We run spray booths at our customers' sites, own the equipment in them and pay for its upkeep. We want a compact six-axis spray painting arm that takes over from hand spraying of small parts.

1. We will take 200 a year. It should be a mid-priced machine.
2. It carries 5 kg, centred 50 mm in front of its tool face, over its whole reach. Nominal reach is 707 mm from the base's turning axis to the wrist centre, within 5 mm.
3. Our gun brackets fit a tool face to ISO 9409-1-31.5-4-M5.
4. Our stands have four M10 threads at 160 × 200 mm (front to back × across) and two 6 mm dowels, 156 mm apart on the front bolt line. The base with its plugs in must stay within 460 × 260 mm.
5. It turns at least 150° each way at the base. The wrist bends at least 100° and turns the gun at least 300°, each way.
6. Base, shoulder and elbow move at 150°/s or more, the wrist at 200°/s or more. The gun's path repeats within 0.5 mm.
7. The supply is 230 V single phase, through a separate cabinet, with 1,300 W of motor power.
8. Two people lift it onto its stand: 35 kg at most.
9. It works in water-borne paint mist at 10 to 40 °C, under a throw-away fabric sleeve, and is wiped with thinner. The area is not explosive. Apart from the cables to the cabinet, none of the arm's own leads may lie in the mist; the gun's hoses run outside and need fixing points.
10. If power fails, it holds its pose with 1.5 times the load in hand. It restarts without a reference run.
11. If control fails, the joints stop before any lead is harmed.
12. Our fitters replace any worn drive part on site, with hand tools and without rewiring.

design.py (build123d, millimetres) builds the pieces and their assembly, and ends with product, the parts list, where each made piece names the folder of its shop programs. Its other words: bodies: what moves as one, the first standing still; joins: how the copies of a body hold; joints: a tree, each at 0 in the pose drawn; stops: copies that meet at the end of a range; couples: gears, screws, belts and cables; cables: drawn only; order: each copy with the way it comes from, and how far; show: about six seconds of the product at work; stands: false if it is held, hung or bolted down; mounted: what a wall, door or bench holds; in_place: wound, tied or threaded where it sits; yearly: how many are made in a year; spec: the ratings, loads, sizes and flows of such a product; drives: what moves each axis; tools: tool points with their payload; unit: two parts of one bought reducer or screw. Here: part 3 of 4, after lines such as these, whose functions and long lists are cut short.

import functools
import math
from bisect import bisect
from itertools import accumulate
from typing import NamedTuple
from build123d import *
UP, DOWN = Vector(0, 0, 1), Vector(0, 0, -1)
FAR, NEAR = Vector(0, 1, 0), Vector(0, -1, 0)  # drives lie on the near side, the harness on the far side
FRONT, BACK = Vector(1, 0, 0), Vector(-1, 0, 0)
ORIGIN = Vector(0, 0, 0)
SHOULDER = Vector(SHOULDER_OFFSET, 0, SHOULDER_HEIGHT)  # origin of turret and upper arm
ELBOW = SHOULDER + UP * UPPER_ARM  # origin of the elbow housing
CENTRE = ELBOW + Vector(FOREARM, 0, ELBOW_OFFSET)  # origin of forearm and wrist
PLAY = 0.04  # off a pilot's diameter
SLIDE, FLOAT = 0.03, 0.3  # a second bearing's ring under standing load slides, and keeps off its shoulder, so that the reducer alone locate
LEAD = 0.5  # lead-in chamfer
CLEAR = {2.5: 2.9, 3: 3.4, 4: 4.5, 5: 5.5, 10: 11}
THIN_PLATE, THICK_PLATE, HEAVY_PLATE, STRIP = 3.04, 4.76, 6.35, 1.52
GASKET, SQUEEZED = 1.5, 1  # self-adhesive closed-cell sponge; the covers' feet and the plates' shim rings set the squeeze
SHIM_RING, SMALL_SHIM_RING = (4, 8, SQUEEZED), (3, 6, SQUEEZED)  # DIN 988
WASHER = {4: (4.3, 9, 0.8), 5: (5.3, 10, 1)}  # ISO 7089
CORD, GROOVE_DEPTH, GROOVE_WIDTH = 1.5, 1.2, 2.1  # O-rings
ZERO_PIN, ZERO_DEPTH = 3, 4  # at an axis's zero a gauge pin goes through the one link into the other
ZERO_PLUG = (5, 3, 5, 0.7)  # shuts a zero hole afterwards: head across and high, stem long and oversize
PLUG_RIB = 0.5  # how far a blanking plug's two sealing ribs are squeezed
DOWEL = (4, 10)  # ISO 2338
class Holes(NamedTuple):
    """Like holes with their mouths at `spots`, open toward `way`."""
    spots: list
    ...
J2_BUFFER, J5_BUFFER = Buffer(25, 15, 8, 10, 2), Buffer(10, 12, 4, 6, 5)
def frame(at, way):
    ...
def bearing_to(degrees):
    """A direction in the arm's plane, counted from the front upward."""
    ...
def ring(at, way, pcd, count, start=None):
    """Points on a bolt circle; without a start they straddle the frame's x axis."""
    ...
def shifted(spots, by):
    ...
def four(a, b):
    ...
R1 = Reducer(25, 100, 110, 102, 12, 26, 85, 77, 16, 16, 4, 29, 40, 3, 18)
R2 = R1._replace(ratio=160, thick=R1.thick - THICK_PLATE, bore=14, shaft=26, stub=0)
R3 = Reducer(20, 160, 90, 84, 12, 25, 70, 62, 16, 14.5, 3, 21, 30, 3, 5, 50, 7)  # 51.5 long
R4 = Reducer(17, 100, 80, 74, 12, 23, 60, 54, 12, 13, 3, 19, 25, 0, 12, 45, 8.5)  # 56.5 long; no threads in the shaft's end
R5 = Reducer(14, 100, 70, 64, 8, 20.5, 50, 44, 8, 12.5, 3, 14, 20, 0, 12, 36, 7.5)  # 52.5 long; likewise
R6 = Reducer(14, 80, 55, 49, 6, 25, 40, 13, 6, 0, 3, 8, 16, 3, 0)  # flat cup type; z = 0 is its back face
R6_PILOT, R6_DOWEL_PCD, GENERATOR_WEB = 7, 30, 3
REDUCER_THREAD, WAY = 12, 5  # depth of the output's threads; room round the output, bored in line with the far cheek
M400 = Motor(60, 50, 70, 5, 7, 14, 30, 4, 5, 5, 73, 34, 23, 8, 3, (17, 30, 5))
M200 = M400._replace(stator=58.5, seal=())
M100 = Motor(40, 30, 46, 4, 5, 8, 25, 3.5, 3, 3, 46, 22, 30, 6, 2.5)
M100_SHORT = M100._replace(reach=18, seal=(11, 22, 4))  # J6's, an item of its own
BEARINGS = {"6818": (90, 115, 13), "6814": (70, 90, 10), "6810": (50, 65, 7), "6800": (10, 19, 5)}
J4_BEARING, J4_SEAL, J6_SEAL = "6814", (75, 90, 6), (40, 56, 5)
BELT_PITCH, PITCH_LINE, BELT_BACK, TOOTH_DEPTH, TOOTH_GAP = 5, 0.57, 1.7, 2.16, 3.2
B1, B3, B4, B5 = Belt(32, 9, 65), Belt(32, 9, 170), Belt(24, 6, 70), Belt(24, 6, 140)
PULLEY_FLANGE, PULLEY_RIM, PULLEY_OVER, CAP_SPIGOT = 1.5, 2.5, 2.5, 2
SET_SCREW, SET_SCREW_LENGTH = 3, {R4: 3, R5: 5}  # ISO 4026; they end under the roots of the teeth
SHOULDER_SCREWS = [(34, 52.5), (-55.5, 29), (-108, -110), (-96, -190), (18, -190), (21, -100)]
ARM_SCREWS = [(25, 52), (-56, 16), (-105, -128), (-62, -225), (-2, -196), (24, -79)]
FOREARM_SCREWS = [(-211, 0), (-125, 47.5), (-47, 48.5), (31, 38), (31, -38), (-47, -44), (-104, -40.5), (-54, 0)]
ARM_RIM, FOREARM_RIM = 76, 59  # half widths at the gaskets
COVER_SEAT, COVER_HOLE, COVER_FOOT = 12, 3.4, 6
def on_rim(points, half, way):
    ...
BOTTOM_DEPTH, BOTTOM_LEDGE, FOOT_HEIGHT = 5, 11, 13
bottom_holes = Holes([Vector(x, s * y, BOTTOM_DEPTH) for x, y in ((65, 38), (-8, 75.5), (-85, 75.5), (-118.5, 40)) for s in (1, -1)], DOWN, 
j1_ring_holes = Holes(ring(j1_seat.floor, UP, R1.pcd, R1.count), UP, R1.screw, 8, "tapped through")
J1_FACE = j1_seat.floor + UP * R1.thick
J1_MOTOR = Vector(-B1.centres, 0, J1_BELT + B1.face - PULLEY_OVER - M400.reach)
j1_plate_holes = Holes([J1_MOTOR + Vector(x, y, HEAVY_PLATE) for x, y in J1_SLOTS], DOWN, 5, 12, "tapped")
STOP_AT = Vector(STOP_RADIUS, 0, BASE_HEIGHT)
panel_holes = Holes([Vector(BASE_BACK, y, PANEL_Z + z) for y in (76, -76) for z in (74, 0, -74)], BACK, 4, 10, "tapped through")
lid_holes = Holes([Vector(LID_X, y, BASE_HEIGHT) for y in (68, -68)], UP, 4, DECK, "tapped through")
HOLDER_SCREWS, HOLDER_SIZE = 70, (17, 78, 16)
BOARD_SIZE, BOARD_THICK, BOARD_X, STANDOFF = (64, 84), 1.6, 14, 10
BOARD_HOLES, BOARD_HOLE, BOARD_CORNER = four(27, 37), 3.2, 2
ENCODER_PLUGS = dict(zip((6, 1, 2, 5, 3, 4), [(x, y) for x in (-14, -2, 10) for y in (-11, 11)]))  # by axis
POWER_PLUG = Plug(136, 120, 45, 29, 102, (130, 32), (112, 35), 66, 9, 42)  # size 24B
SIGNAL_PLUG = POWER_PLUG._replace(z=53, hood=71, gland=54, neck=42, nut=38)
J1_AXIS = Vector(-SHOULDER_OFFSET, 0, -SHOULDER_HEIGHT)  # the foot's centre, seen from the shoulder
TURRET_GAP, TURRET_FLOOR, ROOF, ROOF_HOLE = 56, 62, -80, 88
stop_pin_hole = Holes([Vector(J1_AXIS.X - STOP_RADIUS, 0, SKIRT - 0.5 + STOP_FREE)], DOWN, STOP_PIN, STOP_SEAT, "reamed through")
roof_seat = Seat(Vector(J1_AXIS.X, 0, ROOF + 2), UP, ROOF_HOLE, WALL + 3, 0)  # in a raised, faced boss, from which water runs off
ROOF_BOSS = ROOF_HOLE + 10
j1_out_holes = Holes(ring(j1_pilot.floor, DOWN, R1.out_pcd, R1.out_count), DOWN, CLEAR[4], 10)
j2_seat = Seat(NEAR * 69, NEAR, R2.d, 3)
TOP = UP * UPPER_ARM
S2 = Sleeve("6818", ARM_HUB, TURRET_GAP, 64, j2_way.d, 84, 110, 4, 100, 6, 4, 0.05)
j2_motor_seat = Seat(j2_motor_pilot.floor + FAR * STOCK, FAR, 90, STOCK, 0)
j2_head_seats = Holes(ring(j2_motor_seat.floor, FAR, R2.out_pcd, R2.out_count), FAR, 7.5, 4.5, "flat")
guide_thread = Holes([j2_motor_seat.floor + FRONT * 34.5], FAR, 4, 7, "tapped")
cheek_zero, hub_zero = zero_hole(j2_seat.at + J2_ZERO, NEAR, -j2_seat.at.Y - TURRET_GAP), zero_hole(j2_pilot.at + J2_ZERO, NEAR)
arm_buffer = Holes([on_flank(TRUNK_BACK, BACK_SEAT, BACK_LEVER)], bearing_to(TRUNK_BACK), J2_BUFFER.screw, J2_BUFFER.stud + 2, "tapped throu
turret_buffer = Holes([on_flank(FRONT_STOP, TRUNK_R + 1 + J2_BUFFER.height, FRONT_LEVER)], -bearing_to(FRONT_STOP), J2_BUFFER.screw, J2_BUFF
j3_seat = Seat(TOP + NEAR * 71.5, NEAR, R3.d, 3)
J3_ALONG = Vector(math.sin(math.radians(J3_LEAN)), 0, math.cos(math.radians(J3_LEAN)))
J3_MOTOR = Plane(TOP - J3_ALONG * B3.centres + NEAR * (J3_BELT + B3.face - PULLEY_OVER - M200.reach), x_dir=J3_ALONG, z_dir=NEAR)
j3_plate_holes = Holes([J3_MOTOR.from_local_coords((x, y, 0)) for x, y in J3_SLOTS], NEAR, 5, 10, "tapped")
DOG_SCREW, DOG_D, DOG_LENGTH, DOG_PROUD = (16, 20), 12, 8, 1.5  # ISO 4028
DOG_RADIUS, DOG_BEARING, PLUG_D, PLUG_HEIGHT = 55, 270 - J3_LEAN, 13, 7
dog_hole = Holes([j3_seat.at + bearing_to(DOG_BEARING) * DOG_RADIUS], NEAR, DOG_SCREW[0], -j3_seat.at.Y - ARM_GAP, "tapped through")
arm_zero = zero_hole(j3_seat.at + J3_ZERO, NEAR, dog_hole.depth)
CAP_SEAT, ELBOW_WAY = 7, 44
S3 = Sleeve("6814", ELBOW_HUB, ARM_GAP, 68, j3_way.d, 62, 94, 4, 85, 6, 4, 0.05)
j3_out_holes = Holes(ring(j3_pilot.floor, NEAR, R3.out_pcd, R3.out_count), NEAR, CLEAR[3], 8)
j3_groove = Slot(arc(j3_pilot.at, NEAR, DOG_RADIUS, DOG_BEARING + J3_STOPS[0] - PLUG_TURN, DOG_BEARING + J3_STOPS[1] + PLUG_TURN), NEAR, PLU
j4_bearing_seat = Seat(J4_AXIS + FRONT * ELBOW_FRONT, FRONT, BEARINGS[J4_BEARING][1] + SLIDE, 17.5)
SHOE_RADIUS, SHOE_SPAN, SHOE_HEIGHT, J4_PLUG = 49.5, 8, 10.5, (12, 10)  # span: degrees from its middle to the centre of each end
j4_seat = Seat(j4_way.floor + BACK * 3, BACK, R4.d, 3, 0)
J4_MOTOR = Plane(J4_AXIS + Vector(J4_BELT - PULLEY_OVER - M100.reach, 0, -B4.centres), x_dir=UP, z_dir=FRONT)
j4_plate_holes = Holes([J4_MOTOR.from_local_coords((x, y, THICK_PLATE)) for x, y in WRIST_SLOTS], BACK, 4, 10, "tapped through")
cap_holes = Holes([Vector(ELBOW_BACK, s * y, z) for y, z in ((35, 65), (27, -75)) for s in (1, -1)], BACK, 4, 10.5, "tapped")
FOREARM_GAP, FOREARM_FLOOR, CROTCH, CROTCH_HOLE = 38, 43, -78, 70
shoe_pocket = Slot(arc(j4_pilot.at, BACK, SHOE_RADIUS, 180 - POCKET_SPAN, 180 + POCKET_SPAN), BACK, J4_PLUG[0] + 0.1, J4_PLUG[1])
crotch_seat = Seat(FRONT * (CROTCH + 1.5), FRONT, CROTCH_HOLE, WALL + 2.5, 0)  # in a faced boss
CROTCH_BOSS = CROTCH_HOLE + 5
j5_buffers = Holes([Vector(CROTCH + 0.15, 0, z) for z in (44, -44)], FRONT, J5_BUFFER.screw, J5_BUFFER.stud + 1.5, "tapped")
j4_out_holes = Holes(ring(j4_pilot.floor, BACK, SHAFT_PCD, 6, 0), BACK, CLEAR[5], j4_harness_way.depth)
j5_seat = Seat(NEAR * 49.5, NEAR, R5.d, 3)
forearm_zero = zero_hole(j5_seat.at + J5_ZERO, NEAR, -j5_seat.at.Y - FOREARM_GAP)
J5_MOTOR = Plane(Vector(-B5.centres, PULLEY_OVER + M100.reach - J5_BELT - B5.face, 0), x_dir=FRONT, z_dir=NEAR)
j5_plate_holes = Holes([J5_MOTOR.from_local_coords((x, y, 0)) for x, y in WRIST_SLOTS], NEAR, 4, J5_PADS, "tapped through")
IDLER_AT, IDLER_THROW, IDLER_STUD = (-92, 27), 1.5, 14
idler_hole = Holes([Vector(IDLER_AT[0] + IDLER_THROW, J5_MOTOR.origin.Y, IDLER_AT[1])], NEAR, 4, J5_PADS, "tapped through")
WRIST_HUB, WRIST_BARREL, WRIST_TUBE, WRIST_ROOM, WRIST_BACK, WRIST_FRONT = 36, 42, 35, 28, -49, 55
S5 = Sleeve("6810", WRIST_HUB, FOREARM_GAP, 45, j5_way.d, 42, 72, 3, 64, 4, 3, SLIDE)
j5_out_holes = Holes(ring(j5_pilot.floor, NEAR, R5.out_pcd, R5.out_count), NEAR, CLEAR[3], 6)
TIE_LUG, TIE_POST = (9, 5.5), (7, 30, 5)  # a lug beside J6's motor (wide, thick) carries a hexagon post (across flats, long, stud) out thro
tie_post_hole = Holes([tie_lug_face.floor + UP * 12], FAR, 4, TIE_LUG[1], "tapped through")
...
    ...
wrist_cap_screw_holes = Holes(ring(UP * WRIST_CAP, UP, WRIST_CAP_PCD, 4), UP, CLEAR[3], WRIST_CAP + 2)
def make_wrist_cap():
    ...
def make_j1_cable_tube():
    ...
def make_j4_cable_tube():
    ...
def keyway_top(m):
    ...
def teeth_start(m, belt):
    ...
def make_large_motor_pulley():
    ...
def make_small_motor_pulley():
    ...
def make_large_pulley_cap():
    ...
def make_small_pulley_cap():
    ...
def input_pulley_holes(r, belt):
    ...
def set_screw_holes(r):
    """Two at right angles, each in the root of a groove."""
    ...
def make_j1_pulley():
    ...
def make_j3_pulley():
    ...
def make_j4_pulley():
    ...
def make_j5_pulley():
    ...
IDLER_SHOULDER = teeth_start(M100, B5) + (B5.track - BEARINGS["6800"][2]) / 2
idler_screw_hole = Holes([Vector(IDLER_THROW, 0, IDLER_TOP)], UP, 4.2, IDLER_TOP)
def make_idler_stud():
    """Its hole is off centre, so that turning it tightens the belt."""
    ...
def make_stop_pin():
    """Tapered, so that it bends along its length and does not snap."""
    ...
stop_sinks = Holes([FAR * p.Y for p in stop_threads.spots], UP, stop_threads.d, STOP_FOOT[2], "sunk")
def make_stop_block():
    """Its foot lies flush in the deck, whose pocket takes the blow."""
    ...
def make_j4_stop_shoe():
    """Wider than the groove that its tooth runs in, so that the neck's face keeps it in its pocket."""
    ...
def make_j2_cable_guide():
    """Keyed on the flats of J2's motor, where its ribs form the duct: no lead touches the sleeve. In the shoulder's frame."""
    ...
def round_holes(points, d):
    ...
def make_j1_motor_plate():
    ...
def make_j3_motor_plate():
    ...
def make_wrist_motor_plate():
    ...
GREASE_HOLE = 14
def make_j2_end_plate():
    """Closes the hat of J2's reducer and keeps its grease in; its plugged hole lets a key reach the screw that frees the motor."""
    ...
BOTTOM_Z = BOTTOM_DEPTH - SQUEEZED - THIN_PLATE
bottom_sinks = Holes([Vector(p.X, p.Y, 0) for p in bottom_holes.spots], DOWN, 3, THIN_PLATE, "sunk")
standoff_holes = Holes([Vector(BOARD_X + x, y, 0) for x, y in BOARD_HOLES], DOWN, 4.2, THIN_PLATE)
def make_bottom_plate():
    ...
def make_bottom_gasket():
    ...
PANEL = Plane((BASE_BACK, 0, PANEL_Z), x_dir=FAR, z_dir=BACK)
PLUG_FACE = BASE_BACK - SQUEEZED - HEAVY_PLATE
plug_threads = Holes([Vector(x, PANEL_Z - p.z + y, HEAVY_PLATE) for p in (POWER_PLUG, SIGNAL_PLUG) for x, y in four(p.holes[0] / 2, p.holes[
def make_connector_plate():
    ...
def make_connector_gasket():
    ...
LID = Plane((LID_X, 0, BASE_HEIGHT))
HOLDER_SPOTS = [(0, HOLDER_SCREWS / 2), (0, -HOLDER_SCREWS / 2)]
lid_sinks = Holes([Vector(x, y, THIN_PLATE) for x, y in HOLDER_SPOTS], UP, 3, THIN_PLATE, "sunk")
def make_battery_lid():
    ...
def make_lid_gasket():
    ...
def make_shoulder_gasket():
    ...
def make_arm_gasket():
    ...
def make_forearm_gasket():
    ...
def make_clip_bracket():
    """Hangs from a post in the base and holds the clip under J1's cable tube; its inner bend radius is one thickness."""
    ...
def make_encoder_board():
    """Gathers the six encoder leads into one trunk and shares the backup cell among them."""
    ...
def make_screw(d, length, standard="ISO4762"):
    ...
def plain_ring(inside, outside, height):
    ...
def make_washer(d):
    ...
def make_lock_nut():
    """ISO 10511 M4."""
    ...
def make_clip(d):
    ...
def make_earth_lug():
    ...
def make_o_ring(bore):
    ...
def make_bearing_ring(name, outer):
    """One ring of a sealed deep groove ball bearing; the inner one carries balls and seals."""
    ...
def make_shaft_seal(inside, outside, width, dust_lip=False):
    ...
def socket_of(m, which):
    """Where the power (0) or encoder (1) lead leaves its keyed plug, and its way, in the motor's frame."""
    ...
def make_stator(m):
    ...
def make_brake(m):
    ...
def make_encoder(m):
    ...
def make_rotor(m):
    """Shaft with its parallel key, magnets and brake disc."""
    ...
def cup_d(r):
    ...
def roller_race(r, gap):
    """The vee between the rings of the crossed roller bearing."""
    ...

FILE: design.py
def o_ring_groove(bore, z, way):
    cut(frame(UP * z, way) * turned(tube_section((bore + CORD - GROOVE_WIDTH, 0), (bore + CORD - GROOVE_WIDTH, -GROOVE_DEPTH), (bore + CORD + GROOVE_WIDTH, -GROOVE_DEPTH), (bore + CORD + GROOVE_WIDTH, 0))))


J2_O_RINGS, J6_O_RING = (90, 52), 34  # bores, at the end plate and at the motor


def make_flexspline(r):
    """Outer ring of the output bearing, with the thin hat and, on hollow units, the sealed back cover."""
    cup, back = cup_d(r), -r.thick
    inner = r.shaft + 0.06 if r.stub else cup - 1.2
    cover = [(inner, back + 3), (inner, back)] if r.stub else [(r.out_d, back + 3), (r.out_d, back)]
    with BuildPart() as part:
        revolved(tube_section(*cover, (r.d - PLAY, back, LEAD), (r.d - PLAY, 0, LEAD), (r.out_d + 0.02, 0), *roller_race(r, 0.02)[::-1], (r.out_d + 0.02, back + 5), (cup, back + 5), (cup, r.proud - 5),
                              (cup - 1.2, r.proud - 5), (cup - 1.2, back + 4.2), (r.out_d, back + 4.2), *([(r.out_d, back + 3)] if r.stub else [])))
        drill(Holes(ring(ORIGIN, UP, r.pcd, r.count), UP, CLEAR[r.screw], r.thick))
        if not r.stub:
            o_ring_groove(J2_O_RINGS[0], back, DOWN)
    return part.part


def output_threads(r):
    return Holes(ring(UP * r.proud, UP, r.out_pcd, r.out_count), UP, r.screw, REDUCER_THREAD, "tapped")


def make_circular_spline(r):
    """The toothed ring on the inner ring of the output bearing, with the front cover."""
    cup, inner = cup_d(r) + 0.3, r.shaft + 0.06 if r.stub else M400.pilot - 4
    hub = [(r.hub_d, r.proud), (r.hub_d, r.proud + r.hub, LEAD)] if r.hub else []
    with BuildPart() as part:
        revolved(tube_section((cup, 7 - r.thick), *roller_race(r, -PLAY), (r.out_d - PLAY, r.proud, LEAD), *hub, (inner, r.proud + r.hub), (inner, r.proud - 4), (cup, r.proud - 4)))
        drill(output_threads(r))
        if not r.stub:
            o_ring_groove(J2_O_RINGS[1], r.proud, UP)
    return part.part


def shaft_end_threads(r):
    return Holes(ring(DOWN * (r.thick + r.stub), DOWN, r.shaft_pcd, 4), DOWN, r.shaft_screw, 9, "tapped")


def make_hollow_generator(r):
    cam, end, top = cup_d(r) - 1.3, -r.thick - r.stub, r.proud - 0.5
    with BuildPart() as part:
        revolved(tube_section((r.bore, end), (r.shaft - 0.02, end, 0.3), (r.shaft - 0.02, top - 13), (cam, top - 13, 1), (cam, top - 5, 1), (r.shaft - 0.02, top - 5), (r.shaft - 0.02, top + r.hub), (r.bore, top + r.hub)))
        if r.shaft_screw:
            drill(shaft_end_threads(r))
    return part.part


def make_hub_generator(r, m, cam_from):
    """Keyed on the motor's shaft and drawn onto its end by one screw; in the motor's frame."""
    cam, top = cup_d(r) - 1.3, m.reach + GENERATOR_WEB
    with BuildPart() as part:
        revolved(tube_section((m.shaft, cam_from, LEAD), (cam, cam_from, 1), (cam, cam_from + 8, 1), (r.shaft, cam_from + 8), (r.shaft, top, LEAD), (CLEAR[m.end_screw], top), (CLEAR[m.end_screw], m.reach), (m.shaft, m.reach)))
        cut(block(0, keyway_top(m), -m.key / 2, m.key / 2, 0, m.reach))
    return part.part


J6_RACE = [(R6.out_d, 14), (R6.out_d, 16), (R6.out_d + 4, 18), (R6.out_d, 20), (R6.out_d, R6.thick)]
j6_output_threads = Holes(ring(UP * R6.thick, UP, R6.out_pcd, R6.out_count), UP, R6.screw, 6, "tapped")


def make_j6_circular_spline():
    cup = cup_d(R6) + 0.3
    with BuildPart() as part:
        revolved(tube_section((M100.pilot, 0), (R6.d - PLAY, 0, LEAD), (R6.d - PLAY, R6.thick, LEAD), *[(d + 0.06, z) for d, z in J6_RACE[::-1]], (R6.out_d + 0.06, 13.5), (cup, 13.5), (cup, 2), (M100.pilot, 2)))
        drill(Holes(ring(UP * R6.thick, UP, R6.pcd, R6.count, 15), UP, CLEAR[3], R6.thick))
        o_ring_groove(J6_O_RING, 0, DOWN)
    return part.part


def make_j6_flexspline():
    """The cup, with the output hub and inner ring of the bearing."""
    cup = cup_d(R6)
    with BuildPart() as part:
        revolved(tube_section((cup - 1.2, 2.5), (cup, 2.5), (cup, 14), *J6_RACE, (R6_PILOT, R6.thick), (R6_PILOT, 17), (cup - 1.2, 17)))
        drill(j6_output_threads._replace(kind="tapped through", depth=8), Holes(shifted(drive_dowels.spots, UP * R6.thick), UP, DOWEL[0], DOWEL[1] / 2, "flat"))
    return part.part


def make_belt(m, belt, idler=None):
    """In the motor's frame, with the reducer toward +x; the teeth are drawn along the free spans."""
    r, z = belt.d / 2, teeth_start(m, belt) + (belt.track - belt.width) / 2
    path = [(0, 0, r), (belt.centres, 0, r)] + ([(*idler, -BEARINGS["6800"][1] / 2 - BELT_BACK)] if idler else [])
    inside = outline(path)
    with BuildPart() as part:
        with BuildSketch(Plane.XY.offset(z)):
            add(Face(outline(path, -BELT_BACK)))
            add(Face(inside), mode=Mode.SUBTRACT)
            for span in inside.edges().filter_by(GeomType.LINE):
                with Locations(*[span.position_at(s / span.length) for s in range(15, int(span.length) - 13, BELT_PITCH)]):
                    Circle(TOOTH_GAP / 2 - 0.1)
        extrude(amount=belt.width)
    return part.part


@functools.cache
def make_buffer(b):
    with BuildPart() as part:
        revolved(tube_section((0, -b.stud), (b.screw, -b.stud, 0.1 * b.screw), (b.screw, 0), (b.d, 0), (b.d, b.height), (0, b.height)))
        fillet(part.edges().filter_by(GeomType.CIRCLE).sort_by(Axis.Z)[-1], b.dome - 0.1)
    return part.part


def make_dog_screw():
    (d, length), tip = DOG_SCREW, DOG_LENGTH - DOG_SCREW[1]
    with BuildPart() as part:
        revolved(tube_section((0, -length), (DOG_D, -length, LEAD), (DOG_D, tip), (d, tip, 1), (d, 0, 1), (0, 0)))
        with BuildSketch():
            RegularPolygon(d / 4, 6, major_radius=False)
        extrude(amount=-0.4 * d, mode=Mode.SUBTRACT)
    return part.part


def make_set_screw(d, length):
    with BuildPart() as part:
        revolved(tube_section((0, -length), (d, -length, d / 6), (d, 0, 0.1 * d), (0, 0)))
        with BuildSketch():
            RegularPolygon(d / 4, 6, major_radius=False)
        extrude(amount=-0.4 * d, mode=Mode.SUBTRACT)
    return part.part


@functools.cache
def make_dowel(d, length, lead=0.4):
    with BuildPart() as part:
        revolved(tube_section((0, 0), (d, 0, lead), (d, length, lead), (0, length)))
    return part.part


def make_tie_post():
    flats, length, stud = TIE_POST
    with BuildPart() as part:
        with BuildSketch():
            RegularPolygon(flats / 2, 6, major_radius=False)
        extrude(amount=length)
        add(rod(ORIGIN, DOWN, tie_post_hole.d, stud))
        cut(rod(UP * length, DOWN, tie_post_hole.d, 8))
    return part.part


def make_cable_tie(circles, head):
    """Drawn tight round the circles and cut off at its head."""
    with BuildPart() as part:
        with BuildSketch():
            add(Face(outline(circles, -TIE_THICK, 0)))
            with Locations(head):
                Rectangle(4, 4)
            add(Face(outline(circles, 0, 0)), mode=Mode.SUBTRACT)
        extrude(amount=TIE_WIDTH / 2, both=True)
    return part.part


def make_band_tie():
    """Round J2's bundle and through the guide's deck."""
    r, corner = BUNDLE_D / 2, 0.3
    under = corner - r - GUIDE_DECK[0]
    return make_cable_tie([(0, 0, r), (corner - r, under, corner), (r - corner, under, corner)], (r + 2, 0))


def make_wrist_tie():
    post, leads = TIE_POST[0] / math.sqrt(3), [(x, -z, LEAD_KINDS[name[0]][0] / 2) for name, (x, z) in TIED_LEADS.items()]
    return make_cable_tie([(0, 0, post), *leads], (0, -post - 2))


def make_blanking_plug(d, wall, flange):
    """Soft plug with two ribs that seal in the hole; its bead snaps behind the wall and draws the flange down."""
    ribs = [(d + 2 * PLUG_RIB * out, (z - share) * wall) for share in (0.72, 0.26) for out, z in ((0, -0.22), (1, -0.15), (1, 0.19), (0, 0.22))]
    with BuildPart() as part:
        revolved(tube_section((0, 0), (d - 4, 0), (d - 4, -wall - 3), (d - 1, -wall - 3), (d + 2.4, -wall - 0.6), (d, -wall), *ribs, (d, 0), (flange, 0), (flange - 2, 2), (0, 2.5)))
    return part.part


def make_zero_plug():
    head, high, stem, over = ZERO_PLUG
    with BuildPart() as part:
        revolved(tube_section((0, -stem), (ZERO_PIN + over, -stem, LEAD), (ZERO_PIN + over, 0), (head, 0), (head, high, LEAD), (0, high)))
    return part.part


def make_plug_housing(p):
    with BuildPart() as part:
        with BuildSketch():
            RectangleRounded(p.holes[0] + 10, p.wide, 4)
            round_holes(four(p.holes[0] / 2, p.holes[1] / 2), CLEAR[4])
        extrude(amount=4)
        with BuildSketch(Plane.XY.offset(4)):
            RectangleRounded(p.long - 1, p.wide - 1, 5)
        extrude(amount=p.housing - 4)
        with BuildSketch():
            RectangleRounded(*p.cutout, 3)
        extrude(amount=p.housing, mode=Mode.SUBTRACT)
        add([rod(Vector(s * p.long / 4, -p.wide / 2 - 3, p.housing - 13), FAR, 6, 5) for s in (1, -1)])
        add([rod(Vector(s * p.long / 4, p.wide / 2 + 3, p.housing - 13), NEAR, 6, 5) for s in (1, -1)])
    return part.part


def make_plug_insert(p):
    """The keyed contact block; the leads are crimped at its back."""
    with BuildPart() as part:
        with BuildSketch(Plane.XY.offset(10)):
            RectangleRounded(*p.cutout, 3)
        extrude(amount=p.housing - 10)
        with BuildSketch(Plane.XY.offset(p.housing)):
            Rectangle(p.cutout[0] - 16, p.cutout[1] - 8)
            with GridLocations(7, 7, 8, 3):
                Circle(1.5, mode=Mode.SUBTRACT)
        extrude(amount=12)
    return part.part


def make_plug_hood(p):
    top = p.housing + p.hood
    with BuildPart() as part:
        for z, long, wide in ((p.housing, p.long, p.wide), (p.housing + p.hood / 2, p.long - 1, p.wide), (top, p.long - 12, p.wide - 3)):
            with BuildSketch(Plane.XY.offset(z)):
                RectangleRounded(long, wide, 5)
        loft(ruled=True)
        with BuildSketch(Plane.XY.offset(p.housing)):
            RectangleRounded(p.long - 17, p.wide - 8, 3)
        extrude(amount=p.hood - 4, mode=Mode.SUBTRACT)
        cut(rod(UP * top, DOWN, p.gland / 2, 5))
        add([block(14 - p.long / 2, p.long / 2 - 14, t * (p.wide / 2 - 1.2) - 1, t * (p.wide / 2 - 1.2) + 1, top - z, top - z + 1.5) for z in (6, 10, 14) for t in (1, -1)])  # grip ribs
        add([rod(Vector(s * p.long / 4, t * (p.wide / 2 - 1), p.housing + 13), FAR * t, 5, 4) for s in (1, -1) for t in (1, -1)])
    return part.part


def make_plug_lever(p):
    """One of the two stirrups that hook the hood's pins."""
    pin, end, side = p.long / 4, p.long / 2 + 9, p.wide / 2 + 0.5
    with BuildPart() as part:
        with BuildSketch(Plane.XZ.offset(-side - STRIP)):
            with BuildLine():
                FilletPolyline((pin - 7, p.housing - 20), (pin + 7, p.housing - 20), (end + 3, p.housing + 4), (end + 3, p.housing + 20), (pin - 6, p.housing + 22), (pin - 6, p.housing + 6), (pin + 4, p.housing), radius=2, close=True)
            make_face()
            round_holes([(pin, p.housing - 13)], 6)
            round_holes([(pin, p.housing + 13)], 5)
        extrude(amount=2 * (side + STRIP))
        cut(block(0, end + 1, -side, side, 0, 100))
    return part.part


def make_plug_gland(p):
    top, dome, bore_d = p.housing + p.hood + p.neck, p.gland * 0.86, p.gland * 0.4
    with BuildPart() as part:
        revolved(tube_section((bore_d, top), (dome, top), (dome, top + p.nut, p.gland / 6), (bore_d, top + p.nut)))
        with BuildSketch(Plane.XY.offset(top)):
            RegularPolygon(p.gland / 2, 6, rotation=30)
            Circle(p.gland / 4, mode=Mode.SUBTRACT)
        extrude(amount=p.nut * 0.6)
    return part.part


def make_plug_neck(p):
    """The gland's body between hood and cap nut."""
    top, flats = p.housing + p.hood, min(p.neck - 2, 14)
    with BuildPart() as part:
        revolved(tube_section((p.gland * 0.4, top), (p.wide - 6, top), (p.wide - 6, top + p.neck), (p.gland * 0.4, top + p.neck)))
        with BuildSketch(Plane.XY.offset(top + 1)):
            RegularPolygon(p.gland * 0.44, 6, rotation=30)
            Circle(p.gland / 4, mode=Mode.SUBTRACT)
        extrude(amount=flats)
    return part.part


CELL_D, CELL_LENGTH = 14.5, 50.5
holder_threads = Holes([Vector(x, y, 0) for x, y in HOLDER_SPOTS], UP, 3, 8.5, "tapped")


def make_cell_holder():
    wide, long, deep = HOLDER_SIZE
    with BuildPart() as part:
        with BuildSketch():
            RectangleRounded(wide, long, 4)
        extrude(amount=-deep + 3)
        cut(rod(Vector(0, -CELL_LENGTH / 2, -9), FAR, CELL_D, CELL_LENGTH))
        drill(holder_threads)
    return part.part


def make_cell():
    with BuildPart() as part:
        revolved(tube_section((0, 0), (CELL_D, 0, 0.4), (CELL_D, CELL_LENGTH - 1, 0.4), (5.5, CELL_LENGTH - 1), (5.5, CELL_LENGTH), (0, CELL_LENGTH)))
    return part.part


# ================================================================ where the units stand
def pose(at, way, x=None):
    return Location(Plane(at, x_dir=x, z_dir=way) if x else frame(at, way))


def point(place, p):
    return (place * Location(p)).position


def heading(place, way):
    return point(place, way) - place.position


def seated(place, spots, way, shape, lift=0.0):
    """Copies of a screw or washer on the spots of a piece that stands at place, heads toward way."""
    return [place * pose(p + way * lift, way) * shape for p in spots]


def in_holes(place, holes, shape, lift=0.0):
    return seated(place, holes.spots, holes.way, shape, lift)


def from_behind(place, holes, shape, lift=0.0):
    """Screws that enter the holes from their far end."""
    return seated(place, shifted(holes.spots, -holes.way * holes.depth), -holes.way, shape, lift)


AT_FOOT, AT_SHOULDER, AT_ELBOW, AT_CENTRE = Location(), Location(SHOULDER), Location(ELBOW), Location(CENTRE)
UNIT1, UNIT2, UNIT3 = pose(J1_FACE, UP), pose(SHOULDER + j2_seat.floor, FAR), pose(SHOULDER + j3_seat.floor, FAR)
UNIT4, UNIT5, UNIT6 = pose(ELBOW + j4_seat.floor, FRONT), pose(CENTRE + j5_seat.floor, FAR), pose(CENTRE + FRONT * J6_BACK, FRONT)
MOUNT1, MOUNT3, MOUNT4, MOUNT5 = pose(J1_MOTOR, UP), AT_SHOULDER * Location(J3_MOTOR), AT_ELBOW * Location(J4_MOTOR), AT_CENTRE * Location(J5_MOTOR)
MOTOR1, MOTOR2, MOTOR3 = MOUNT1, pose(SHOULDER + j2_motor_seat.floor, NEAR, UP), MOUNT3 * Rot(0, 0, 180)
MOTOR4, MOTOR5, MOTOR6 = MOUNT4 * Rot(0, 0, -90), MOUNT5 * Rot(0, 0, -90), pose(CENTRE + FRONT * J6_MOTOR, FRONT, DOWN)
PULLEY1, PULLEY3, PULLEY4, PULLEY5 = (unit * pose(DOWN * (r.thick + r.stub), DOWN) for unit, r in ((UNIT1, R1), (UNIT3, R3), (UNIT4, R4), (UNIT5, R5)))
SLEEVE2, SLEEVE3, SLEEVE5 = (pose(at + FAR * s.face, FAR) for at, s in ((SHOULDER, S2), (ELBOW, S3), (CENTRE, S5)))
BEARING2, BEARING3, BEARING5 = (pose(at + s.seat.floor, FAR) for at, s in ((SHOULDER, S2), (ELBOW, S3), (CENTRE, S5)))
BEARING4, SHAFT4 = pose(ELBOW + j4_bearing_seat.floor + FRONT * FLOAT, FRONT), pose(ELBOW + J4_OUTPUT, FRONT)
IDLER = pose(CENTRE + idler_hole.spots[0] + BACK * IDLER_THROW, NEAR)
ADAPTER, FLANGE = pose(CENTRE + FRONT * J6_MOTOR, FRONT), UNIT6 * Pos(0, 0, R6.thick)
WRIST_END, WRIST_POST = pose(CENTRE + FRONT * WRIST_BACK, BACK), pose(CENTRE + tie_post_hole.spots[0], FAR)
END_PLATE, STOP_BLOCK = UNIT2 * pose(DOWN * R2.thick, DOWN), Location(STOP_AT)
BOTTOM, BOARD = Pos(0, 0, BOTTOM_Z), Pos(BOARD_X, 0, BOTTOM_Z + STANDOFF)
CONNECTOR_PLATE, BATTERY_LID = Location(PANEL.offset(SQUEEZED)), Location(LID.offset(SQUEEZED))
POWER, SIGNAL = (pose(Vector(PLUG_FACE, 0, p.z), BACK) for p in (POWER_PLUG, SIGNAL_PLUG))
COVERED = {"shoulder": (SHOULDER, ARM_RIM, SHOULDER_SCREWS), "arm": (ELBOW, ARM_RIM, ARM_SCREWS), "forearm": (CENTRE, FOREARM_RIM, FOREARM_SCREWS)}
CLIP_IN_BASE, CLIP_IN_TURRET, CLIP_IN_ARM, CLIP_IN_ELBOW, CLIP_IN_ROOT, CLIP_IN_FOREARM = (
    pose(at + c.at, c.way, c.side) for at, c in ((ORIGIN, BASE_CLIP), (SHOULDER, TURRET_CLIP), (SHOULDER, ARM_CLIP), (ELBOW, ELBOW_CLIP), (CENTRE, ROOT_CLIP), (CENTRE, FOREARM_CLIP)))
ZERO_HOLES = [(AT_SHOULDER, cheek_zero), (AT_SHOULDER, arm_zero), (AT_CENTRE, forearm_zero), (UNIT6, nose_zero)]  # those that lead inside
BRACKET = pose(BRACKET_POST, DOWN, FAR)
LUGS = [pose(BASE_EARTH, DOWN, (-1, 2, 0)), pose(BASE_EARTH + DOWN * LUG_THICK, DOWN, FRONT), pose(SHOULDER + TURRET_EARTH, FAR, bearing_to(155))]  # from the connector; to and in the turret


def cover_place(name, way):
    at, rim, _ = COVERED[name]
    return pose(at + way * (rim + SQUEEZED), way)


def gasket_places(name):
    at, rim, _ = COVERED[name]
    return [pose(at + NEAR * rim, NEAR), pose(at + FAR * (rim + GASKET), NEAR)]


def cover_screws(name):
    at, rim, points = COVERED[name]
    return [s for way in (NEAR, FAR) for s in in_holes(Location(at), on_rim(points, rim, way), make_screw(3, 20), SQUEEZED + COVER_SEAT)]


def motor_screws(place, m, length, count=4):
    return seated(place, ring(DOWN * m.flange, DOWN, m.pcd, count, 45), DOWN, make_screw(m.screw, length))


def ring_screws(unit, r, length, lift=0.0):
    return seated(unit, ring(DOWN * r.thick, DOWN, r.pcd, r.count), DOWN, make_screw(r.screw, length), lift)


def set_screws(place, r):
    length = SET_SCREW_LENGTH[r]
    return [screw for hole in set_screw_holes(r) for screw in in_holes(place, hole, make_set_screw(hole.d, length), length - hole.depth)]


def motor_seal(place, m):
    """Its lip faces the reducer's grease."""
    return place * pose(UP * m.pilot_height, DOWN) * make_shaft_seal(*m.seal)


def on_pulley(m, lift=0.0):
    return Pos(0, 0, m.reach + PULLEY_OVER + lift)


LARGE_BELTED, SMALL_BELTED = (MOTOR1, MOTOR3), (MOTOR4, MOTOR5)
LEAD_KINDS = {"P": (POWER_LEAD, "orange plastic"), "E": (ENCODER_LEAD, "green plastic"), "G": (EARTH_LEAD, "#b4c81e plastic")}

if __name__ == "__main__":
    assembly = Compound(children=[
        # links and covers
        AT_FOOT * make_base(),  # Base-1
        AT_SHOULDER * make_turret(),  # Turret-1
        AT_SHOULDER * make_upper_arm(),  # Upper arm-1
        AT_ELBOW * make_elbow_housing(),  # Elbow housing-1
        AT_ELBOW * make_elbow_cap(),  # Elbow cap-1
        *in_holes(AT_ELBOW, cap_holes, make_screw(4, 16), CAP_SEAT),  # Elbow cap screw
        AT_CENTRE * make_forearm(),  # Forearm-1
        AT_CENTRE * make_wrist_body(),  # Wrist body-1
        WRIST_END * make_wrist_cap(),  # Wrist cap-1
        *in_holes(WRIST_END, wrist_cap_screw_holes, make_screw(3, 10)),  # Wrist cap screw
        cover_place("shoulder", NEAR) * make_shoulder_cover(),  # Shoulder cover-1
        cover_place("shoulder", FAR) * make_far_shoulder_cover(),  # Far shoulder cover-1
        cover_place("arm", NEAR) * make_arm_cover(),  # Arm cover-1
        cover_place("arm", FAR) * make_far_arm_cover(),  # Far arm cover-1
        cover_place("forearm", NEAR) * make_forearm_cover(),  # Forearm cover-1
        cover_place("forearm", FAR) * make_far_forearm_cover(),  # Far forearm cover-1
        *[place * make_shoulder_gasket() for place in gasket_places("shoulder")],  # Shoulder gasket
        *[place * make_arm_gasket() for place in gasket_places("arm")],  # Arm gasket
        *[place * make_forearm_gasket() for place in gasket_places("forearm")],  # Forearm gasket
        *[screw for name in COVERED for screw in cover_screws(name)],  # Cover screw
        Location(SHOULDER + roof_seat.at) * make_blanking_plug(ROOF_HOLE, roof_seat.depth, ROOF_BOSS - 1),  # Turret plug-1
        pose(CENTRE + crotch_seat.at, FRONT) * make_blanking_plug(CROTCH_HOLE, crotch_seat.depth, CROTCH_BOSS),  # Forearm plug-1
        *[plug for place, hole in ZERO_HOLES for plug in in_holes(place, hole, make_zero_plug())],  # Zero plug
        # clips and earthing
        BRACKET * make_clip_bracket(),  # Clip bracket-1
        BRACKET * Pos(0, 0, THIN_PLATE) * make_screw(4, 10),  # Bracket screw-1
        *[place * make_clip(TEN_LEADS) for place in (CLIP_IN_BASE, CLIP_IN_TURRET)],  # Large clip
        *[place * make_clip(SIX_LEADS) for place in (CLIP_IN_ARM, CLIP_IN_ELBOW)],  # Middle clip
        CLIP_IN_ROOT * make_clip(FOUR_LEADS),  # Root clip-1
        CLIP_IN_FOREARM * make_clip(TWO_LEADS),  # Small clip-1
        AT_SHOULDER * make_j2_cable_guide(),  # J2 cable guide-1
        *in_holes(AT_SHOULDER, guide_thread, make_screw(4, 8), GUIDE_LEG[1]),  # Guide screw
        *[AT_SHOULDER * Pos(0, BUNDLE_Y, z) * make_band_tie() for z in BUNDLE_TIES],  # Band tie
        WRIST_POST * make_tie_post(),  # Tie post-1
        WRIST_POST * Pos(0, 0, TIED_AT) * make_wrist_tie(),  # Wrist tie-1
        CLIP_IN_BASE * Pos(0, 0, CLIP_TAB) * make_screw(4, 10),  # Base clip screw-1
        CLIP_IN_BASE * pose(DOWN * THIN_PLATE, DOWN) * make_lock_nut(),  # Base clip nut-1
        *[place * Pos(0, 0, CLIP_TAB) * make_screw(4, 8) for place in (CLIP_IN_TURRET, CLIP_IN_ARM, CLIP_IN_FOREARM, CLIP_IN_ROOT)],  # Clip screw
        CLIP_IN_ELBOW * Pos(0, 0, CLIP_TAB) * make_screw(4, 6),  # Elbow clip screw-1
        *[place * make_earth_lug() for place in LUGS],  # Earth lug
        *[place * Pos(0, 0, LUG_THICK) * make_washer(4) for place in LUGS[1:]],  # Earth washer
        *[place * Pos(0, 0, LUG_THICK + WASHER[4][2]) * make_screw(4, 10) for place in LUGS[1:]],  # Earth screw
        # base
        Pos(0, 0, BOTTOM_DEPTH - GASKET) * make_bottom_gasket(),  # Bottom gasket-1
        *in_holes(AT_FOOT, bottom_holes, plain_ring(*SMALL_SHIM_RING)),  # Bottom shim ring
        BOTTOM * make_bottom_plate(),  # Bottom plate-1
        *in_holes(BOTTOM, bottom_sinks, make_screw(3, 10, "ISO10642")),  # Bottom screw
        *seated(BOTTOM, standoff_holes.spots, UP, plain_ring(3, standoff_holes.d, STANDOFF)),  # Board standoff
        BOARD * make_encoder_board(),  # Encoder board-1
        *[BOARD * Pos(x, y, BOARD_THICK) * make_screw(3, 6) for x, y in BOARD_HOLES],  # Board screw
        Location(PANEL) * make_connector_gasket(),  # Connector gasket-1
        *in_holes(AT_FOOT, panel_holes, plain_ring(*SHIM_RING)),  # Connector shim ring
        CONNECTOR_PLATE * make_connector_plate(),  # Connector plate-1
        *in_holes(AT_FOOT, panel_holes, make_screw(4, 16, "ISO7380"), SQUEEZED + HEAVY_PLATE),  # Connector plate screw
        POWER * make_plug_housing(POWER_PLUG),  # Power housing-1
        POWER * make_plug_insert(POWER_PLUG),  # Power insert-1
        POWER * make_plug_hood(POWER_PLUG),  # Power hood-1
        POWER * make_plug_neck(POWER_PLUG),  # Power neck-1
        POWER * make_plug_gland(POWER_PLUG),  # Power gland-1
        *[POWER * Rot(0, 0, turn) * make_plug_lever(POWER_PLUG) for turn in (0, 180)],  # Power lever
        SIGNAL * make_plug_housing(SIGNAL_PLUG),  # Signal housing-1
        SIGNAL * make_plug_insert(SIGNAL_PLUG),  # Signal insert-1
        SIGNAL * make_plug_hood(SIGNAL_PLUG),  # Signal hood-1
        SIGNAL * make_plug_neck(SIGNAL_PLUG),  # Signal neck-1
        SIGNAL * make_plug_gland(SIGNAL_PLUG),  # Signal gland-1
        *[SIGNAL * Rot(0, 0, turn) * make_plug_lever(SIGNAL_PLUG) for turn in (0, 180)],  # Signal lever
        *in_holes(CONNECTOR_PLATE, plug_threads, make_screw(4, 10), 4),  # Connector screw
        Location(LID) * make_lid_gasket(),  # Lid gasket-1
        *in_holes(AT_FOOT, lid_holes, plain_ring(*SHIM_RING)),  # Lid shim ring
        BATTERY_LID * make_battery_lid(),  # Battery lid-1
        *in_holes(AT_FOOT, lid_holes, make_screw(4, 10, "ISO7380"), SQUEEZED + THIN_PLATE),  # Lid screw
        BATTERY_LID * make_cell_holder(),  # Cell holder-1
        BATTERY_LID * pose(Vector(0, -CELL_LENGTH / 2, -9), FAR) * make_cell(),  # Backup cell-1
        *in_holes(BATTERY_LID, lid_sinks, make_screw(3, 10, "ISO10642")),  # Holder screw
        # stops
        STOP_BLOCK * make_stop_block(),  # Stop block-1
        *in_holes(STOP_BLOCK, stop_sinks, make_screw(4, 16, "ISO10642")),  # Stop block screw
        Location(SHOULDER + stop_pin_hole.spots[0]) * make_stop_pin(),  # Stop pin-1

        *[buffer for hole in (turret_buffer, arm_buffer) for buffer in in_holes(AT_SHOULDER, hole, make_buffer(J2_BUFFER))],  # J2 buffer
        *in_holes(AT_SHOULDER, dog_hole, make_dog_screw(), DOG_PROUD),  # J3 stop screw
        *seated(AT_ELBOW, [j3_groove.path @ end for end in (0, 1)], NEAR, make_dowel(PLUG_D, PLUG_HEIGHT), -j3_groove.depth),  # J3 buffer
        pose(CENTRE + shoe_pocket.path @ 0.5 + FRONT * shoe_pocket.depth, BACK, NEAR) * make_j4_stop_shoe(),  # J4 stop shoe-1
        *seated(AT_CENTRE, [shoe_pocket.path @ end for end in (0, 1)], BACK, make_dowel(*J4_PLUG), -shoe_pocket.depth),  # J4 buffer
        *in_holes(AT_CENTRE, j5_buffers, make_buffer(J5_BUFFER)),  # J5 buffer
        # servos
        *[place * make_stator(M400) for place in (MOTOR1, MOTOR2)],  # 400 W stator
        *[place * make_rotor(M400) for place in (MOTOR1, MOTOR2)],  # 400 W rotor
        *[place * make_brake(M400) for place in (MOTOR1, MOTOR2)],  # 400 W brake
        *[place * make_encoder(M400) for place in (MOTOR1, MOTOR2)],  # 400 W encoder
        *[motor_seal(place, M400) for place in (MOTOR1, MOTOR2)],  # 400 W oil seal
        MOTOR3 * make_stator(M200),  # 200 W stator-1
        MOTOR3 * make_rotor(M200),  # 200 W rotor-1
        MOTOR3 * make_brake(M200),  # 200 W brake-1
        MOTOR3 * make_encoder(M200),  # 200 W encoder-1
        *[place * make_stator(M100) for place in SMALL_BELTED],  # 100 W stator
        *[place * make_rotor(M100) for place in SMALL_BELTED],  # 100 W rotor
        *[place * make_brake(M100) for place in SMALL_BELTED],  # 100 W brake
        *[place * make_encoder(M100) for place in SMALL_BELTED],  # 100 W encoder
        MOTOR6 * make_stator(M100_SHORT),  # 100 W short stator-1
        MOTOR6 * make_rotor(M100_SHORT),  # 100 W short rotor-1
        MOTOR6 * make_brake(M100_SHORT),  # 100 W short brake-1
        MOTOR6 * make_encoder(M100_SHORT),  # 100 W short encoder-1
        motor_seal(MOTOR6, M100_SHORT),  # 100 W short oil seal-1
        *[screw for place in LARGE_BELTED for screw in motor_screws(place, M400, 12)],  # Large motor screw
        *[screw for place in SMALL_BELTED for screw in motor_screws(place, M100, 10)],  # Small motor screw
        *[place * make_large_motor_pulley() for place in LARGE_BELTED],  # Large motor pulley
        *[place * on_pulley(M400) * make_large_pulley_cap() for place in LARGE_BELTED],  # Large pulley cap
        *[place * on_pulley(M400, PULLEY_FLANGE) * make_screw(5, 16, "ISO10642") for place in LARGE_BELTED],  # Large cap screw
        *[place * make_small_motor_pulley() for place in SMALL_BELTED],  # Small motor pulley
        *[place * on_pulley(M100) * make_small_pulley_cap() for place in SMALL_BELTED],  # Small pulley cap
        *[place * on_pulley(M100, PULLEY_FLANGE) * make_screw(3, 10, "ISO10642") for place in SMALL_BELTED],  # Small cap screw
        *[place * make_wrist_motor_plate() for place in (MOUNT4, MOUNT5)],  # Wrist motor plate
        # J1
        UNIT1 * make_flexspline(R1),  # J1 flexspline-1
        UNIT1 * make_circular_spline(R1),  # J1 circular spline-1
        UNIT1 * make_hollow_generator(R1),  # J1 wave generator-1
        *in_holes(AT_FOOT, j1_ring_holes, make_screw(4, 35), R1.thick),  # J1 ring screw
        *from_behind(AT_SHOULDER, j1_out_holes, make_screw(4, 20)),  # J1 output screw
        PULLEY1 * make_j1_pulley(),  # J1 pulley-1
        *in_holes(PULLEY1, input_pulley_holes(R1, B1), make_screw(3, 10)),  # J1 pulley screw
        MOUNT1 * make_j1_motor_plate(),  # J1 motor plate-1
        *in_holes(AT_FOOT, j1_plate_holes, make_washer(5), HEAVY_PLATE),  # J1 plate washer
        *in_holes(AT_FOOT, j1_plate_holes, make_screw(5, 16), HEAVY_PLATE + WASHER[5][2]),  # J1 plate screw
        MOUNT1 * make_belt(M400, B1),  # J1 belt-1
        UNIT1 * Pos(0, 0, R1.proud) * make_j1_cable_tube(),  # J1 cable tube-1
        # J2
        UNIT2 * make_flexspline(R2),  # J2 flexspline-1
        UNIT2 * make_circular_spline(R2),  # J2 circular spline-1
        MOTOR2 * make_hub_generator(R2, M400, 16),  # J2 wave generator-1
        MOTOR2 * Pos(0, 0, M400.reach + GENERATOR_WEB) * make_screw(5, 14),  # J2 generator screw-1
        UNIT2 * Pos(0, 0, GROOVE_DEPTH / 2 - R2.thick) * make_o_ring(J2_O_RINGS[0]),  # J2 end O ring-1
        UNIT2 * Pos(0, 0, R2.proud - GROOVE_DEPTH / 2) * make_o_ring(J2_O_RINGS[1]),  # J2 motor O ring-1
        MOTOR2 * Pos(0, 0, GROOVE_DEPTH / 2) * make_o_ring(M400.pilot),  # J2 flange O ring-1
        END_PLATE * make_j2_end_plate(),  # J2 end plate-1
        END_PLATE * Pos(0, 0, THICK_PLATE) * make_blanking_plug(GREASE_HOLE, THICK_PLATE, GREASE_HOLE + 6),  # J2 grease plug-1
        *ring_screws(UNIT2, R2, 35, THICK_PLATE),  # J2 ring screw
        *in_holes(AT_SHOULDER, j2_head_seats, make_screw(4, 16), -j2_head_seats.depth),  # J2 output screw
        *motor_screws(MOTOR2, M400, 16),  # J2 motor screw
        BEARING2 * make_bearing_ring(S2.bearing, True),  # J2 bearing outer-1
        BEARING2 * make_bearing_ring(S2.bearing, False),  # J2 bearing inner-1
        SLEEVE2 * make_j2_sleeve(),  # J2 sleeve-1
        *in_holes(SLEEVE2, sleeve_holes(S2), make_screw(4, 12, "ISO7380")),  # J2 sleeve screw
        # J3
        UNIT3 * make_flexspline(R3),  # J3 flexspline-1
        UNIT3 * make_circular_spline(R3),  # J3 circular spline-1
        UNIT3 * make_hollow_generator(R3),  # J3 wave generator-1
        *ring_screws(UNIT3, R3, 30),  # J3 ring screw
        *from_behind(AT_ELBOW, j3_out_holes, make_screw(3, 16)),  # J3 output screw
        PULLEY3 * make_j3_pulley(),  # J3 pulley-1
        *in_holes(PULLEY3, input_pulley_holes(R3, B3), make_screw(3, 14)),  # J3 pulley screw
        MOUNT3 * make_j3_motor_plate(),  # J3 motor plate-1
        *in_holes(AT_SHOULDER, j3_plate_holes, make_washer(5), HEAVY_PLATE),  # J3 plate washer
        *in_holes(AT_SHOULDER, j3_plate_holes, make_screw(5, 16), HEAVY_PLATE + WASHER[5][2]),  # J3 plate screw
        MOUNT3 * make_belt(M200, B3),  # J3 belt-1
        BEARING3 * make_bearing_ring(S3.bearing, True),  # J3 bearing outer-1
        BEARING3 * make_bearing_ring(S3.bearing, False),  # J3 bearing inner-1
        SLEEVE3 * make_j3_sleeve(),  # J3 sleeve-1
        *in_holes(SLEEVE3, sleeve_holes(S3), make_screw(4, 10)),  # J3 sleeve screw
        # J4
        UNIT4 * make_flexspline(R4),  # J4 flexspline-1
        UNIT4 * make_circular_spline(R4),  # J4 circular spline-1
        UNIT4 * make_hollow_generator(R4),  # J4 wave generator-1
        *ring_screws(UNIT4, R4, 30),  # J4 ring screw
        PULLEY4 * make_j4_pulley(),  # J4 pulley-1
        *set_screws(PULLEY4, R4),  # J4 pulley screw
        *in_holes(AT_ELBOW, j4_plate_holes, make_washer(4), THICK_PLATE),  # J4 plate washer
        *in_holes(AT_ELBOW, j4_plate_holes, make_screw(4, 12), THICK_PLATE + WASHER[4][2]),  # J4 plate screw
        MOUNT4 * make_belt(M100, B4),  # J4 belt-1
        SHAFT4 * Pos(0, 0, R4.hub) * make_j4_cable_tube(),  # J4 cable tube-1
        SHAFT4 * make_j4_shaft(),  # J4 shaft-1
        *in_holes(SHAFT4, shaft_holes, make_screw(3, 16)),  # J4 output screw
        BEARING4 * make_bearing_ring(J4_BEARING, True),  # J4 bearing outer-1
        BEARING4 * make_bearing_ring(J4_BEARING, False),  # J4 bearing inner-1
        BEARING4 * Pos(0, 0, BEARINGS[J4_BEARING][2] + 1 - FLOAT) * make_shaft_seal(*J4_SEAL),  # J4 seal-1
        *from_behind(AT_CENTRE, j4_out_holes, make_screw(5, 16)),  # Forearm screw
        # J5
        UNIT5 * make_flexspline(R5),  # J5 flexspline-1
        UNIT5 * make_circular_spline(R5),  # J5 circular spline-1
        UNIT5 * make_hollow_generator(R5),  # J5 wave generator-1
        *ring_screws(UNIT5, R5, 30),  # J5 ring screw
        *from_behind(AT_CENTRE, j5_out_holes, make_screw(3, 14)),  # J5 output screw
        PULLEY5 * make_j5_pulley(),  # J5 pulley-1
        *set_screws(PULLEY5, R5),  # J5 pulley screw
        *in_holes(AT_CENTRE, j5_plate_holes, make_washer(4), THICK_PLATE),  # J5 plate washer
        *in_holes(AT_CENTRE, j5_plate_holes, make_screw(4, 12), THICK_PLATE + WASHER[4][2]),  # J5 plate screw
        MOUNT5 * make_belt(M100, B5, (IDLER_AT[0] + B5.centres, IDLER_AT[1])),  # J5 belt-1
        IDLER * make_idler_stud(),  # Idler stud-1
        IDLER * Pos(0, 0, IDLER_SHOULDER) * make_bearing_ring("6800", True),  # Idler outer-1
        IDLER * Pos(0, 0, IDLER_SHOULDER) * make_bearing_ring("6800", False),  # Idler inner-1
        *in_holes(IDLER, idler_screw_hole, make_washer(4)),  # Idler washer
        *in_holes(IDLER, idler_screw_hole, make_screw(4, 35, "ISO7380"), WASHER[4][2]),  # Idler screw
        BEARING5 * make_bearing_ring(S5.bearing, True),  # J5 bearing outer-1
        BEARING5 * make_bearing_ring(S5.bearing, False),  # J5 bearing inner-1
        SLEEVE5 * make_j5_sleeve(),  # J5 sleeve-1
        *in_holes(SLEEVE5, sleeve_holes(S5), make_screw(3, 10)),  # J5 sleeve screw
        # J6
        ADAPTER * make_j6_adapter(),  # J6 adapter-1
        *in_holes(ADAPTER, adapter_screw_holes, make_screw(2.5, 8)),  # J6 adapter screw
        *seated(ADAPTER, shifted(adapter_motor_holes.spots, DOWN * ADAPTER_SEAT), DOWN, make_screw(4, 10), M100.flange),  # J6 motor screw
        UNIT6 * make_j6_circular_spline(),  # J6 circular spline-1
        UNIT6 * make_j6_flexspline(),  # J6 flexspline-1
        MOTOR6 * make_hub_generator(R6, M100_SHORT, 10),  # J6 wave generator-1
        MOTOR6 * Pos(0, 0, M100_SHORT.reach + GENERATOR_WEB) * make_screw(3, 10),  # J6 generator screw-1
        *[place * Pos(0, 0, GROOVE_DEPTH / 2) * make_o_ring(J6_O_RING) for place in (UNIT6, ADAPTER)],  # J6 O ring
        UNIT6 * make_wrist_nose(),  # Wrist nose-1
        *in_holes(UNIT6, nose_holes, make_screw(3, 35)),  # J6 ring screw
        *seated(FLANGE, drive_dowels.spots, UP, make_dowel(*DOWEL), -DOWEL[1] / 2),  # J6 dowel
        FLANGE * make_tool_flange(),  # Tool flange-1
        *in_holes(FLANGE, flange_holes, make_screw(3, 14)),  # J6 output screw
        UNIT6 * Pos(0, 0, NOSE_SEAL) * make_shaft_seal(*J6_SEAL, dust_lip=True),  # J6 seal-1
    ])


# ================================================================ harness
LEADS = [kind + str(k) for k in range(1, 7) for kind in "PE"] + ["G1", "G2"]  # power with brake, and encoder, of each axis; earth of base and turret
routes = {name: [] for name in LEADS}


def run(bundle, origin, across, *stations, twist=0):
    """Lays a bundle {lead: (across, aside)} through stations (body, place, way), twisted by so many degrees from each to the next; gives its last `across`."""
    across, last = Vector(across), Vector(stations[0][2]).normalized()
    across = (across - last * across.dot(last)).normalized()
    for body, at, way in stations:
        way = Vector(way).normalized()
        across, last = across - (way + last) * (across.dot(way) / (1 + way.dot(last))), way
        for name, (a, b) in bundle.items():
            routes[name].append([body, origin + Vector(at) + across * a + way.cross(across) * b, way])
        across = across.rotate(Axis(ORIGIN, way), twist)
    return across


def packed(**leads):
    """A bundle from each lead's radius and bearing."""
    return {name: (r * bearing_to(b).X, r * bearing_to(b).Z) for name, (r, b) in leads.items()}


def row(names):
    names = names.split()
    return {name: ((k - (len(names) - 1) / 2) * LEAD_PITCH, 0) for k, name in enumerate(names)}


def via(names, body, at, way, across=FRONT):
    """Lays the leads side by side through one place."""
    run(row(names), ORIGIN, across, (body, at, way))


def bend(body, centre, radius, start, end):
    """Stations on an arc in the arm's plane, from one bearing of its centre to another."""
    steps = math.ceil(abs(end - start) / 45)
    turns = [start + (end - start) * k / steps for k in range(steps + 1)]
    return [(body, Vector(centre) + bearing_to(d) * radius, bearing_to(d + math.copysign(90, end - start))) for d in turns]


def plug_in(axis, body, place, m):
    for which, kind in enumerate("PE"):
        at, way = socket_of(m, which)
        via(kind + str(axis), body, point(place, at), -heading(place, way), UP if abs(heading(place, way).X) > 0.5 else FRONT)


def crimp(name, body, lug, sense):
    routes[name].append([body, point(lug, Vector(LUG_REACH, 0, LUG_BARREL / 2)), heading(lug, FRONT) * sense])


J1_BUNDLE = packed(P2=(5.9, 163), P3=(5.9, 350), P4=(5.9, 40), P5=(5.9, 299), P6=(5.9, 249), E2=(6.3, 206), E3=(6.4, 83), E4=(2.4, 85), E5=(6.4, 120), E6=(2.2, 206))
WITH_EARTH = {**J1_BUNDLE, **packed(G2=(2, 317))}
SERVICE_LOOP = packed(**{name: (3.5, 72 * k) for k, name in enumerate("E3 E4 E5 E6 E2".split())})
DUCT = {"E6": (-12.2, -0.5), "P6": (-7.6, 0), "P5": (-2.5, 0), "P4": (2.5, 0), "P3": (7.6, 0), "E5": (-5, 3.7), "E4": (0, 3.7), "E3": (5, 3.7)}  # over J2's motor
J3_BUNDLE = packed(P4=(4.1, 0), E4=(4.6, 61), E5=(1, 105), E6=(4.6, 150), P5=(4.1, 211), P6=(4.1, 285))
J4_BUNDLE = {"P5": (-2, -2), "E5": (2.4, -2.4), "E6": (-2.4, 2.4), "P6": (2, 2)}
J1_TURN, J3_TURN, J4_TURN = (0.3, -1, 0), (0, -1, 0), (0, 0, 1)  # how each bundle is turned where it starts

# In the base. Every lead to the encoder board has a loop, so that the bottom plate comes down 80 mm with its plugs in.
for names, z in (("P1 P2 P3", 4), ("P4 P5 P6", -4)):
    run(row(names), UP * z, FAR, ("base", (PLUG_FACE - 10, 22, POWER_PLUG.z), FRONT), ("base", (-112, 36, 120), (1, 1, -1)), ("base", (-62, 58, 86), (1, 0, -0.45)))
via("P1", "base", (-20, 46, 56), (0.15, -0.3, -1))
for names, z in (("P2 P3", 4), ("P4 P5 P6", -4)):
    via(names, "base", (-9, 33, 68 + z), (0.5, -1, 0), (1, 0.45, 0))
for axis, (x, y) in ENCODER_PLUGS.items():
    via(f"E{axis}", "base", point(BOARD, Vector(x, y, BOARD_THICK + 6)), UP)
run(SERVICE_LOOP, ORIGIN, FRONT, ("base", (28, 35, 45), (0.55, 1, 0)), ("base", (59, 39, 52), (0.9, -1, 0.35)), ("base", (58, 8, 66), (-0.7, -1, 0.3)), ("base", (25, 0, 75), (-1, 0, 0.1)))
run(row("E1"), ORIGIN, FRONT, ("base", (4, 35, 42), (0.1, 1, 0)), ("base", (0, 68, 36), (-0.8, 0.6, -0.2)), ("base", (-26, 60, 22), (-0.3, -1, -0.5)))
plug_in(1, "base", MOTOR1, M400)
run(row("G1"), ORIGIN, UP, ("base", (PLUG_FACE - 10, 50, POWER_PLUG.z), FRONT), ("base", (-55, 66, 138), FRONT))
crimp("G1", "base", LUGS[0], -1)
crimp("G2", "base", LUGS[1], 1)
run(row("G2"), ORIGIN, FAR, ("base", (16, 38, 116), DOWN), ("base", (12, 18, 84), (-0.3, -1, 0)))
# J1 twists the bundle from the base's clip to the turret's
clip_way = bearing_to(CLIP_HEADING)
in_clip = run(
    WITH_EARTH, SHOULDER, J1_TURN, ("base", J1_AXIS + UP * (BASE_CLIP.at.Z - CLIP_WIDTH / 2), UP), ("base", J1_AXIS + UP * 140, UP), ("turret", J1_AXIS + UP * 223, UP),
    ("turret", (-37, 26, -139), (0, 1, 0.45)), ("turret", (-77, 82, -108), (-1, 0, -0.05)), ("turret", (-103, 85, -148), (0.25, -0.1, -1)), ("turret", TURRET_CLIP.centre - clip_way * CLIP_WIDTH / 2, clip_way))
clip_exit = ("turret", TURRET_CLIP.centre + clip_way * CLIP_WIDTH / 2, clip_way)
run({"G2": WITH_EARTH["G2"]}, SHOULDER, in_clip, clip_exit)
crimp("G2", "turret", LUGS[2], -1)
# J2 bends it like a knee, 220 mm from the turret's clip to the guide's horns. It crosses the axis, so nothing is wound up or paid out: the bow of
# its lower half gives what the ends of the range ask. It is laid up by one turn, so that all leads keep one length, in a braided sleeve that isn't drawn
J2_BOW = [("turret", (-19, 84, -153), (1, 0.25, 0.35)), ("turret", (9, 100, -121), (0.15, 0.3, 1)), ("turret", (7, 105, -82), (-0.1, 0.05, 1)), ("upper arm", (2, 104, -36), (-0.1, -0.05, 1))]
run(J1_BUNDLE, SHOULDER, in_clip, clip_exit, *J2_BOW, twist=360 / (len(J2_BOW) + 1))
run(J1_BUNDLE, SHOULDER, FRONT, *(("upper arm", (0, BUNDLE_Y, z), UP) for z in (THROAT, BUNDLE_TIES[1] + TIE_WIDTH / 2)))
# beyond the ties nothing moves: eight leads go over the motor's edge and down the duct, and J2's own two round to their plugs
in_duct = (M400.square + LEAD_PITCH) / 2
fanning = {name: [(a + b) / 2 for a, b in zip(J1_BUNDLE[name], place)] for name, place in DUCT.items()}
run(fanning, SHOULDER, FRONT, ("upper arm", (1, 92.5, 34.5), (0, -1, 0.7)))
run(DUCT, SHOULDER, FRONT, ("upper arm", (0, 72, 34.5), (0, -1, -0.55)), *(("upper arm", (0, y, in_duct), NEAR) for y in (53, GUIDE_SPAN[0])), ("upper arm", (-12, 9, 55), bearing_to(120)))
run(row("P2"), SHOULDER, FAR, ("upper arm", (-16, 98, 35), (-1, -0.6, 0.5)), ("upper arm", (-34, 82, 29), (-0.45, -0.85, -1)))
run(row("E2"), SHOULDER, FAR, ("upper arm", (-13, 98, 30), (-1, -0.35, 0.55)), ("upper arm", (-30, 90, 27), (-0.95, -0.7, -1)))
plug_in(2, "upper arm", MOTOR2, M400)
# up the upper arm
via("E3 P3", "upper arm", SHOULDER + Vector(-22, 22, 100), (0, 0.4, 1))
plug_in(3, "upper arm", MOTOR3, M200)
# J3 twists the bundle from the arm's clip to the elbow's, and J4 what goes on from there
run(J3_BUNDLE, SHOULDER, J3_TURN, ("upper arm", (-42, 24, 84), (-0.1, 0.5, 1)), ("upper arm", (-50, 58, 135), (0, 0.6, 0.8)), ("upper arm", ARM_CLIP.centre, J3_ALONG),
    ("upper arm", TOP + Vector(-9, 91, -25), (0.35, 0, 1)), ("upper arm", TOP + Vector(1, 63, 2), NEAR), ("elbow", TOP + ELBOW_CLIP.centre, NEAR), ("elbow", TOP + ELBOW_CLIP.centre + NEAR * 14, NEAR))
run(row("P4"), ELBOW, UP, ("elbow", (-14, -30, 12), (-1, -0.05, 0.2)), ("elbow", (-35, -18, 10), (-0.5, 1, -0.4)))
run(row("E4"), ELBOW, UP, ("elbow", (-2, -20, 1), (-1, -0.1, 0)), ("elbow", (-43, -13, 4), (-1, 1.1, -0.2)))
plug_in(4, "elbow", MOTOR4, M100)
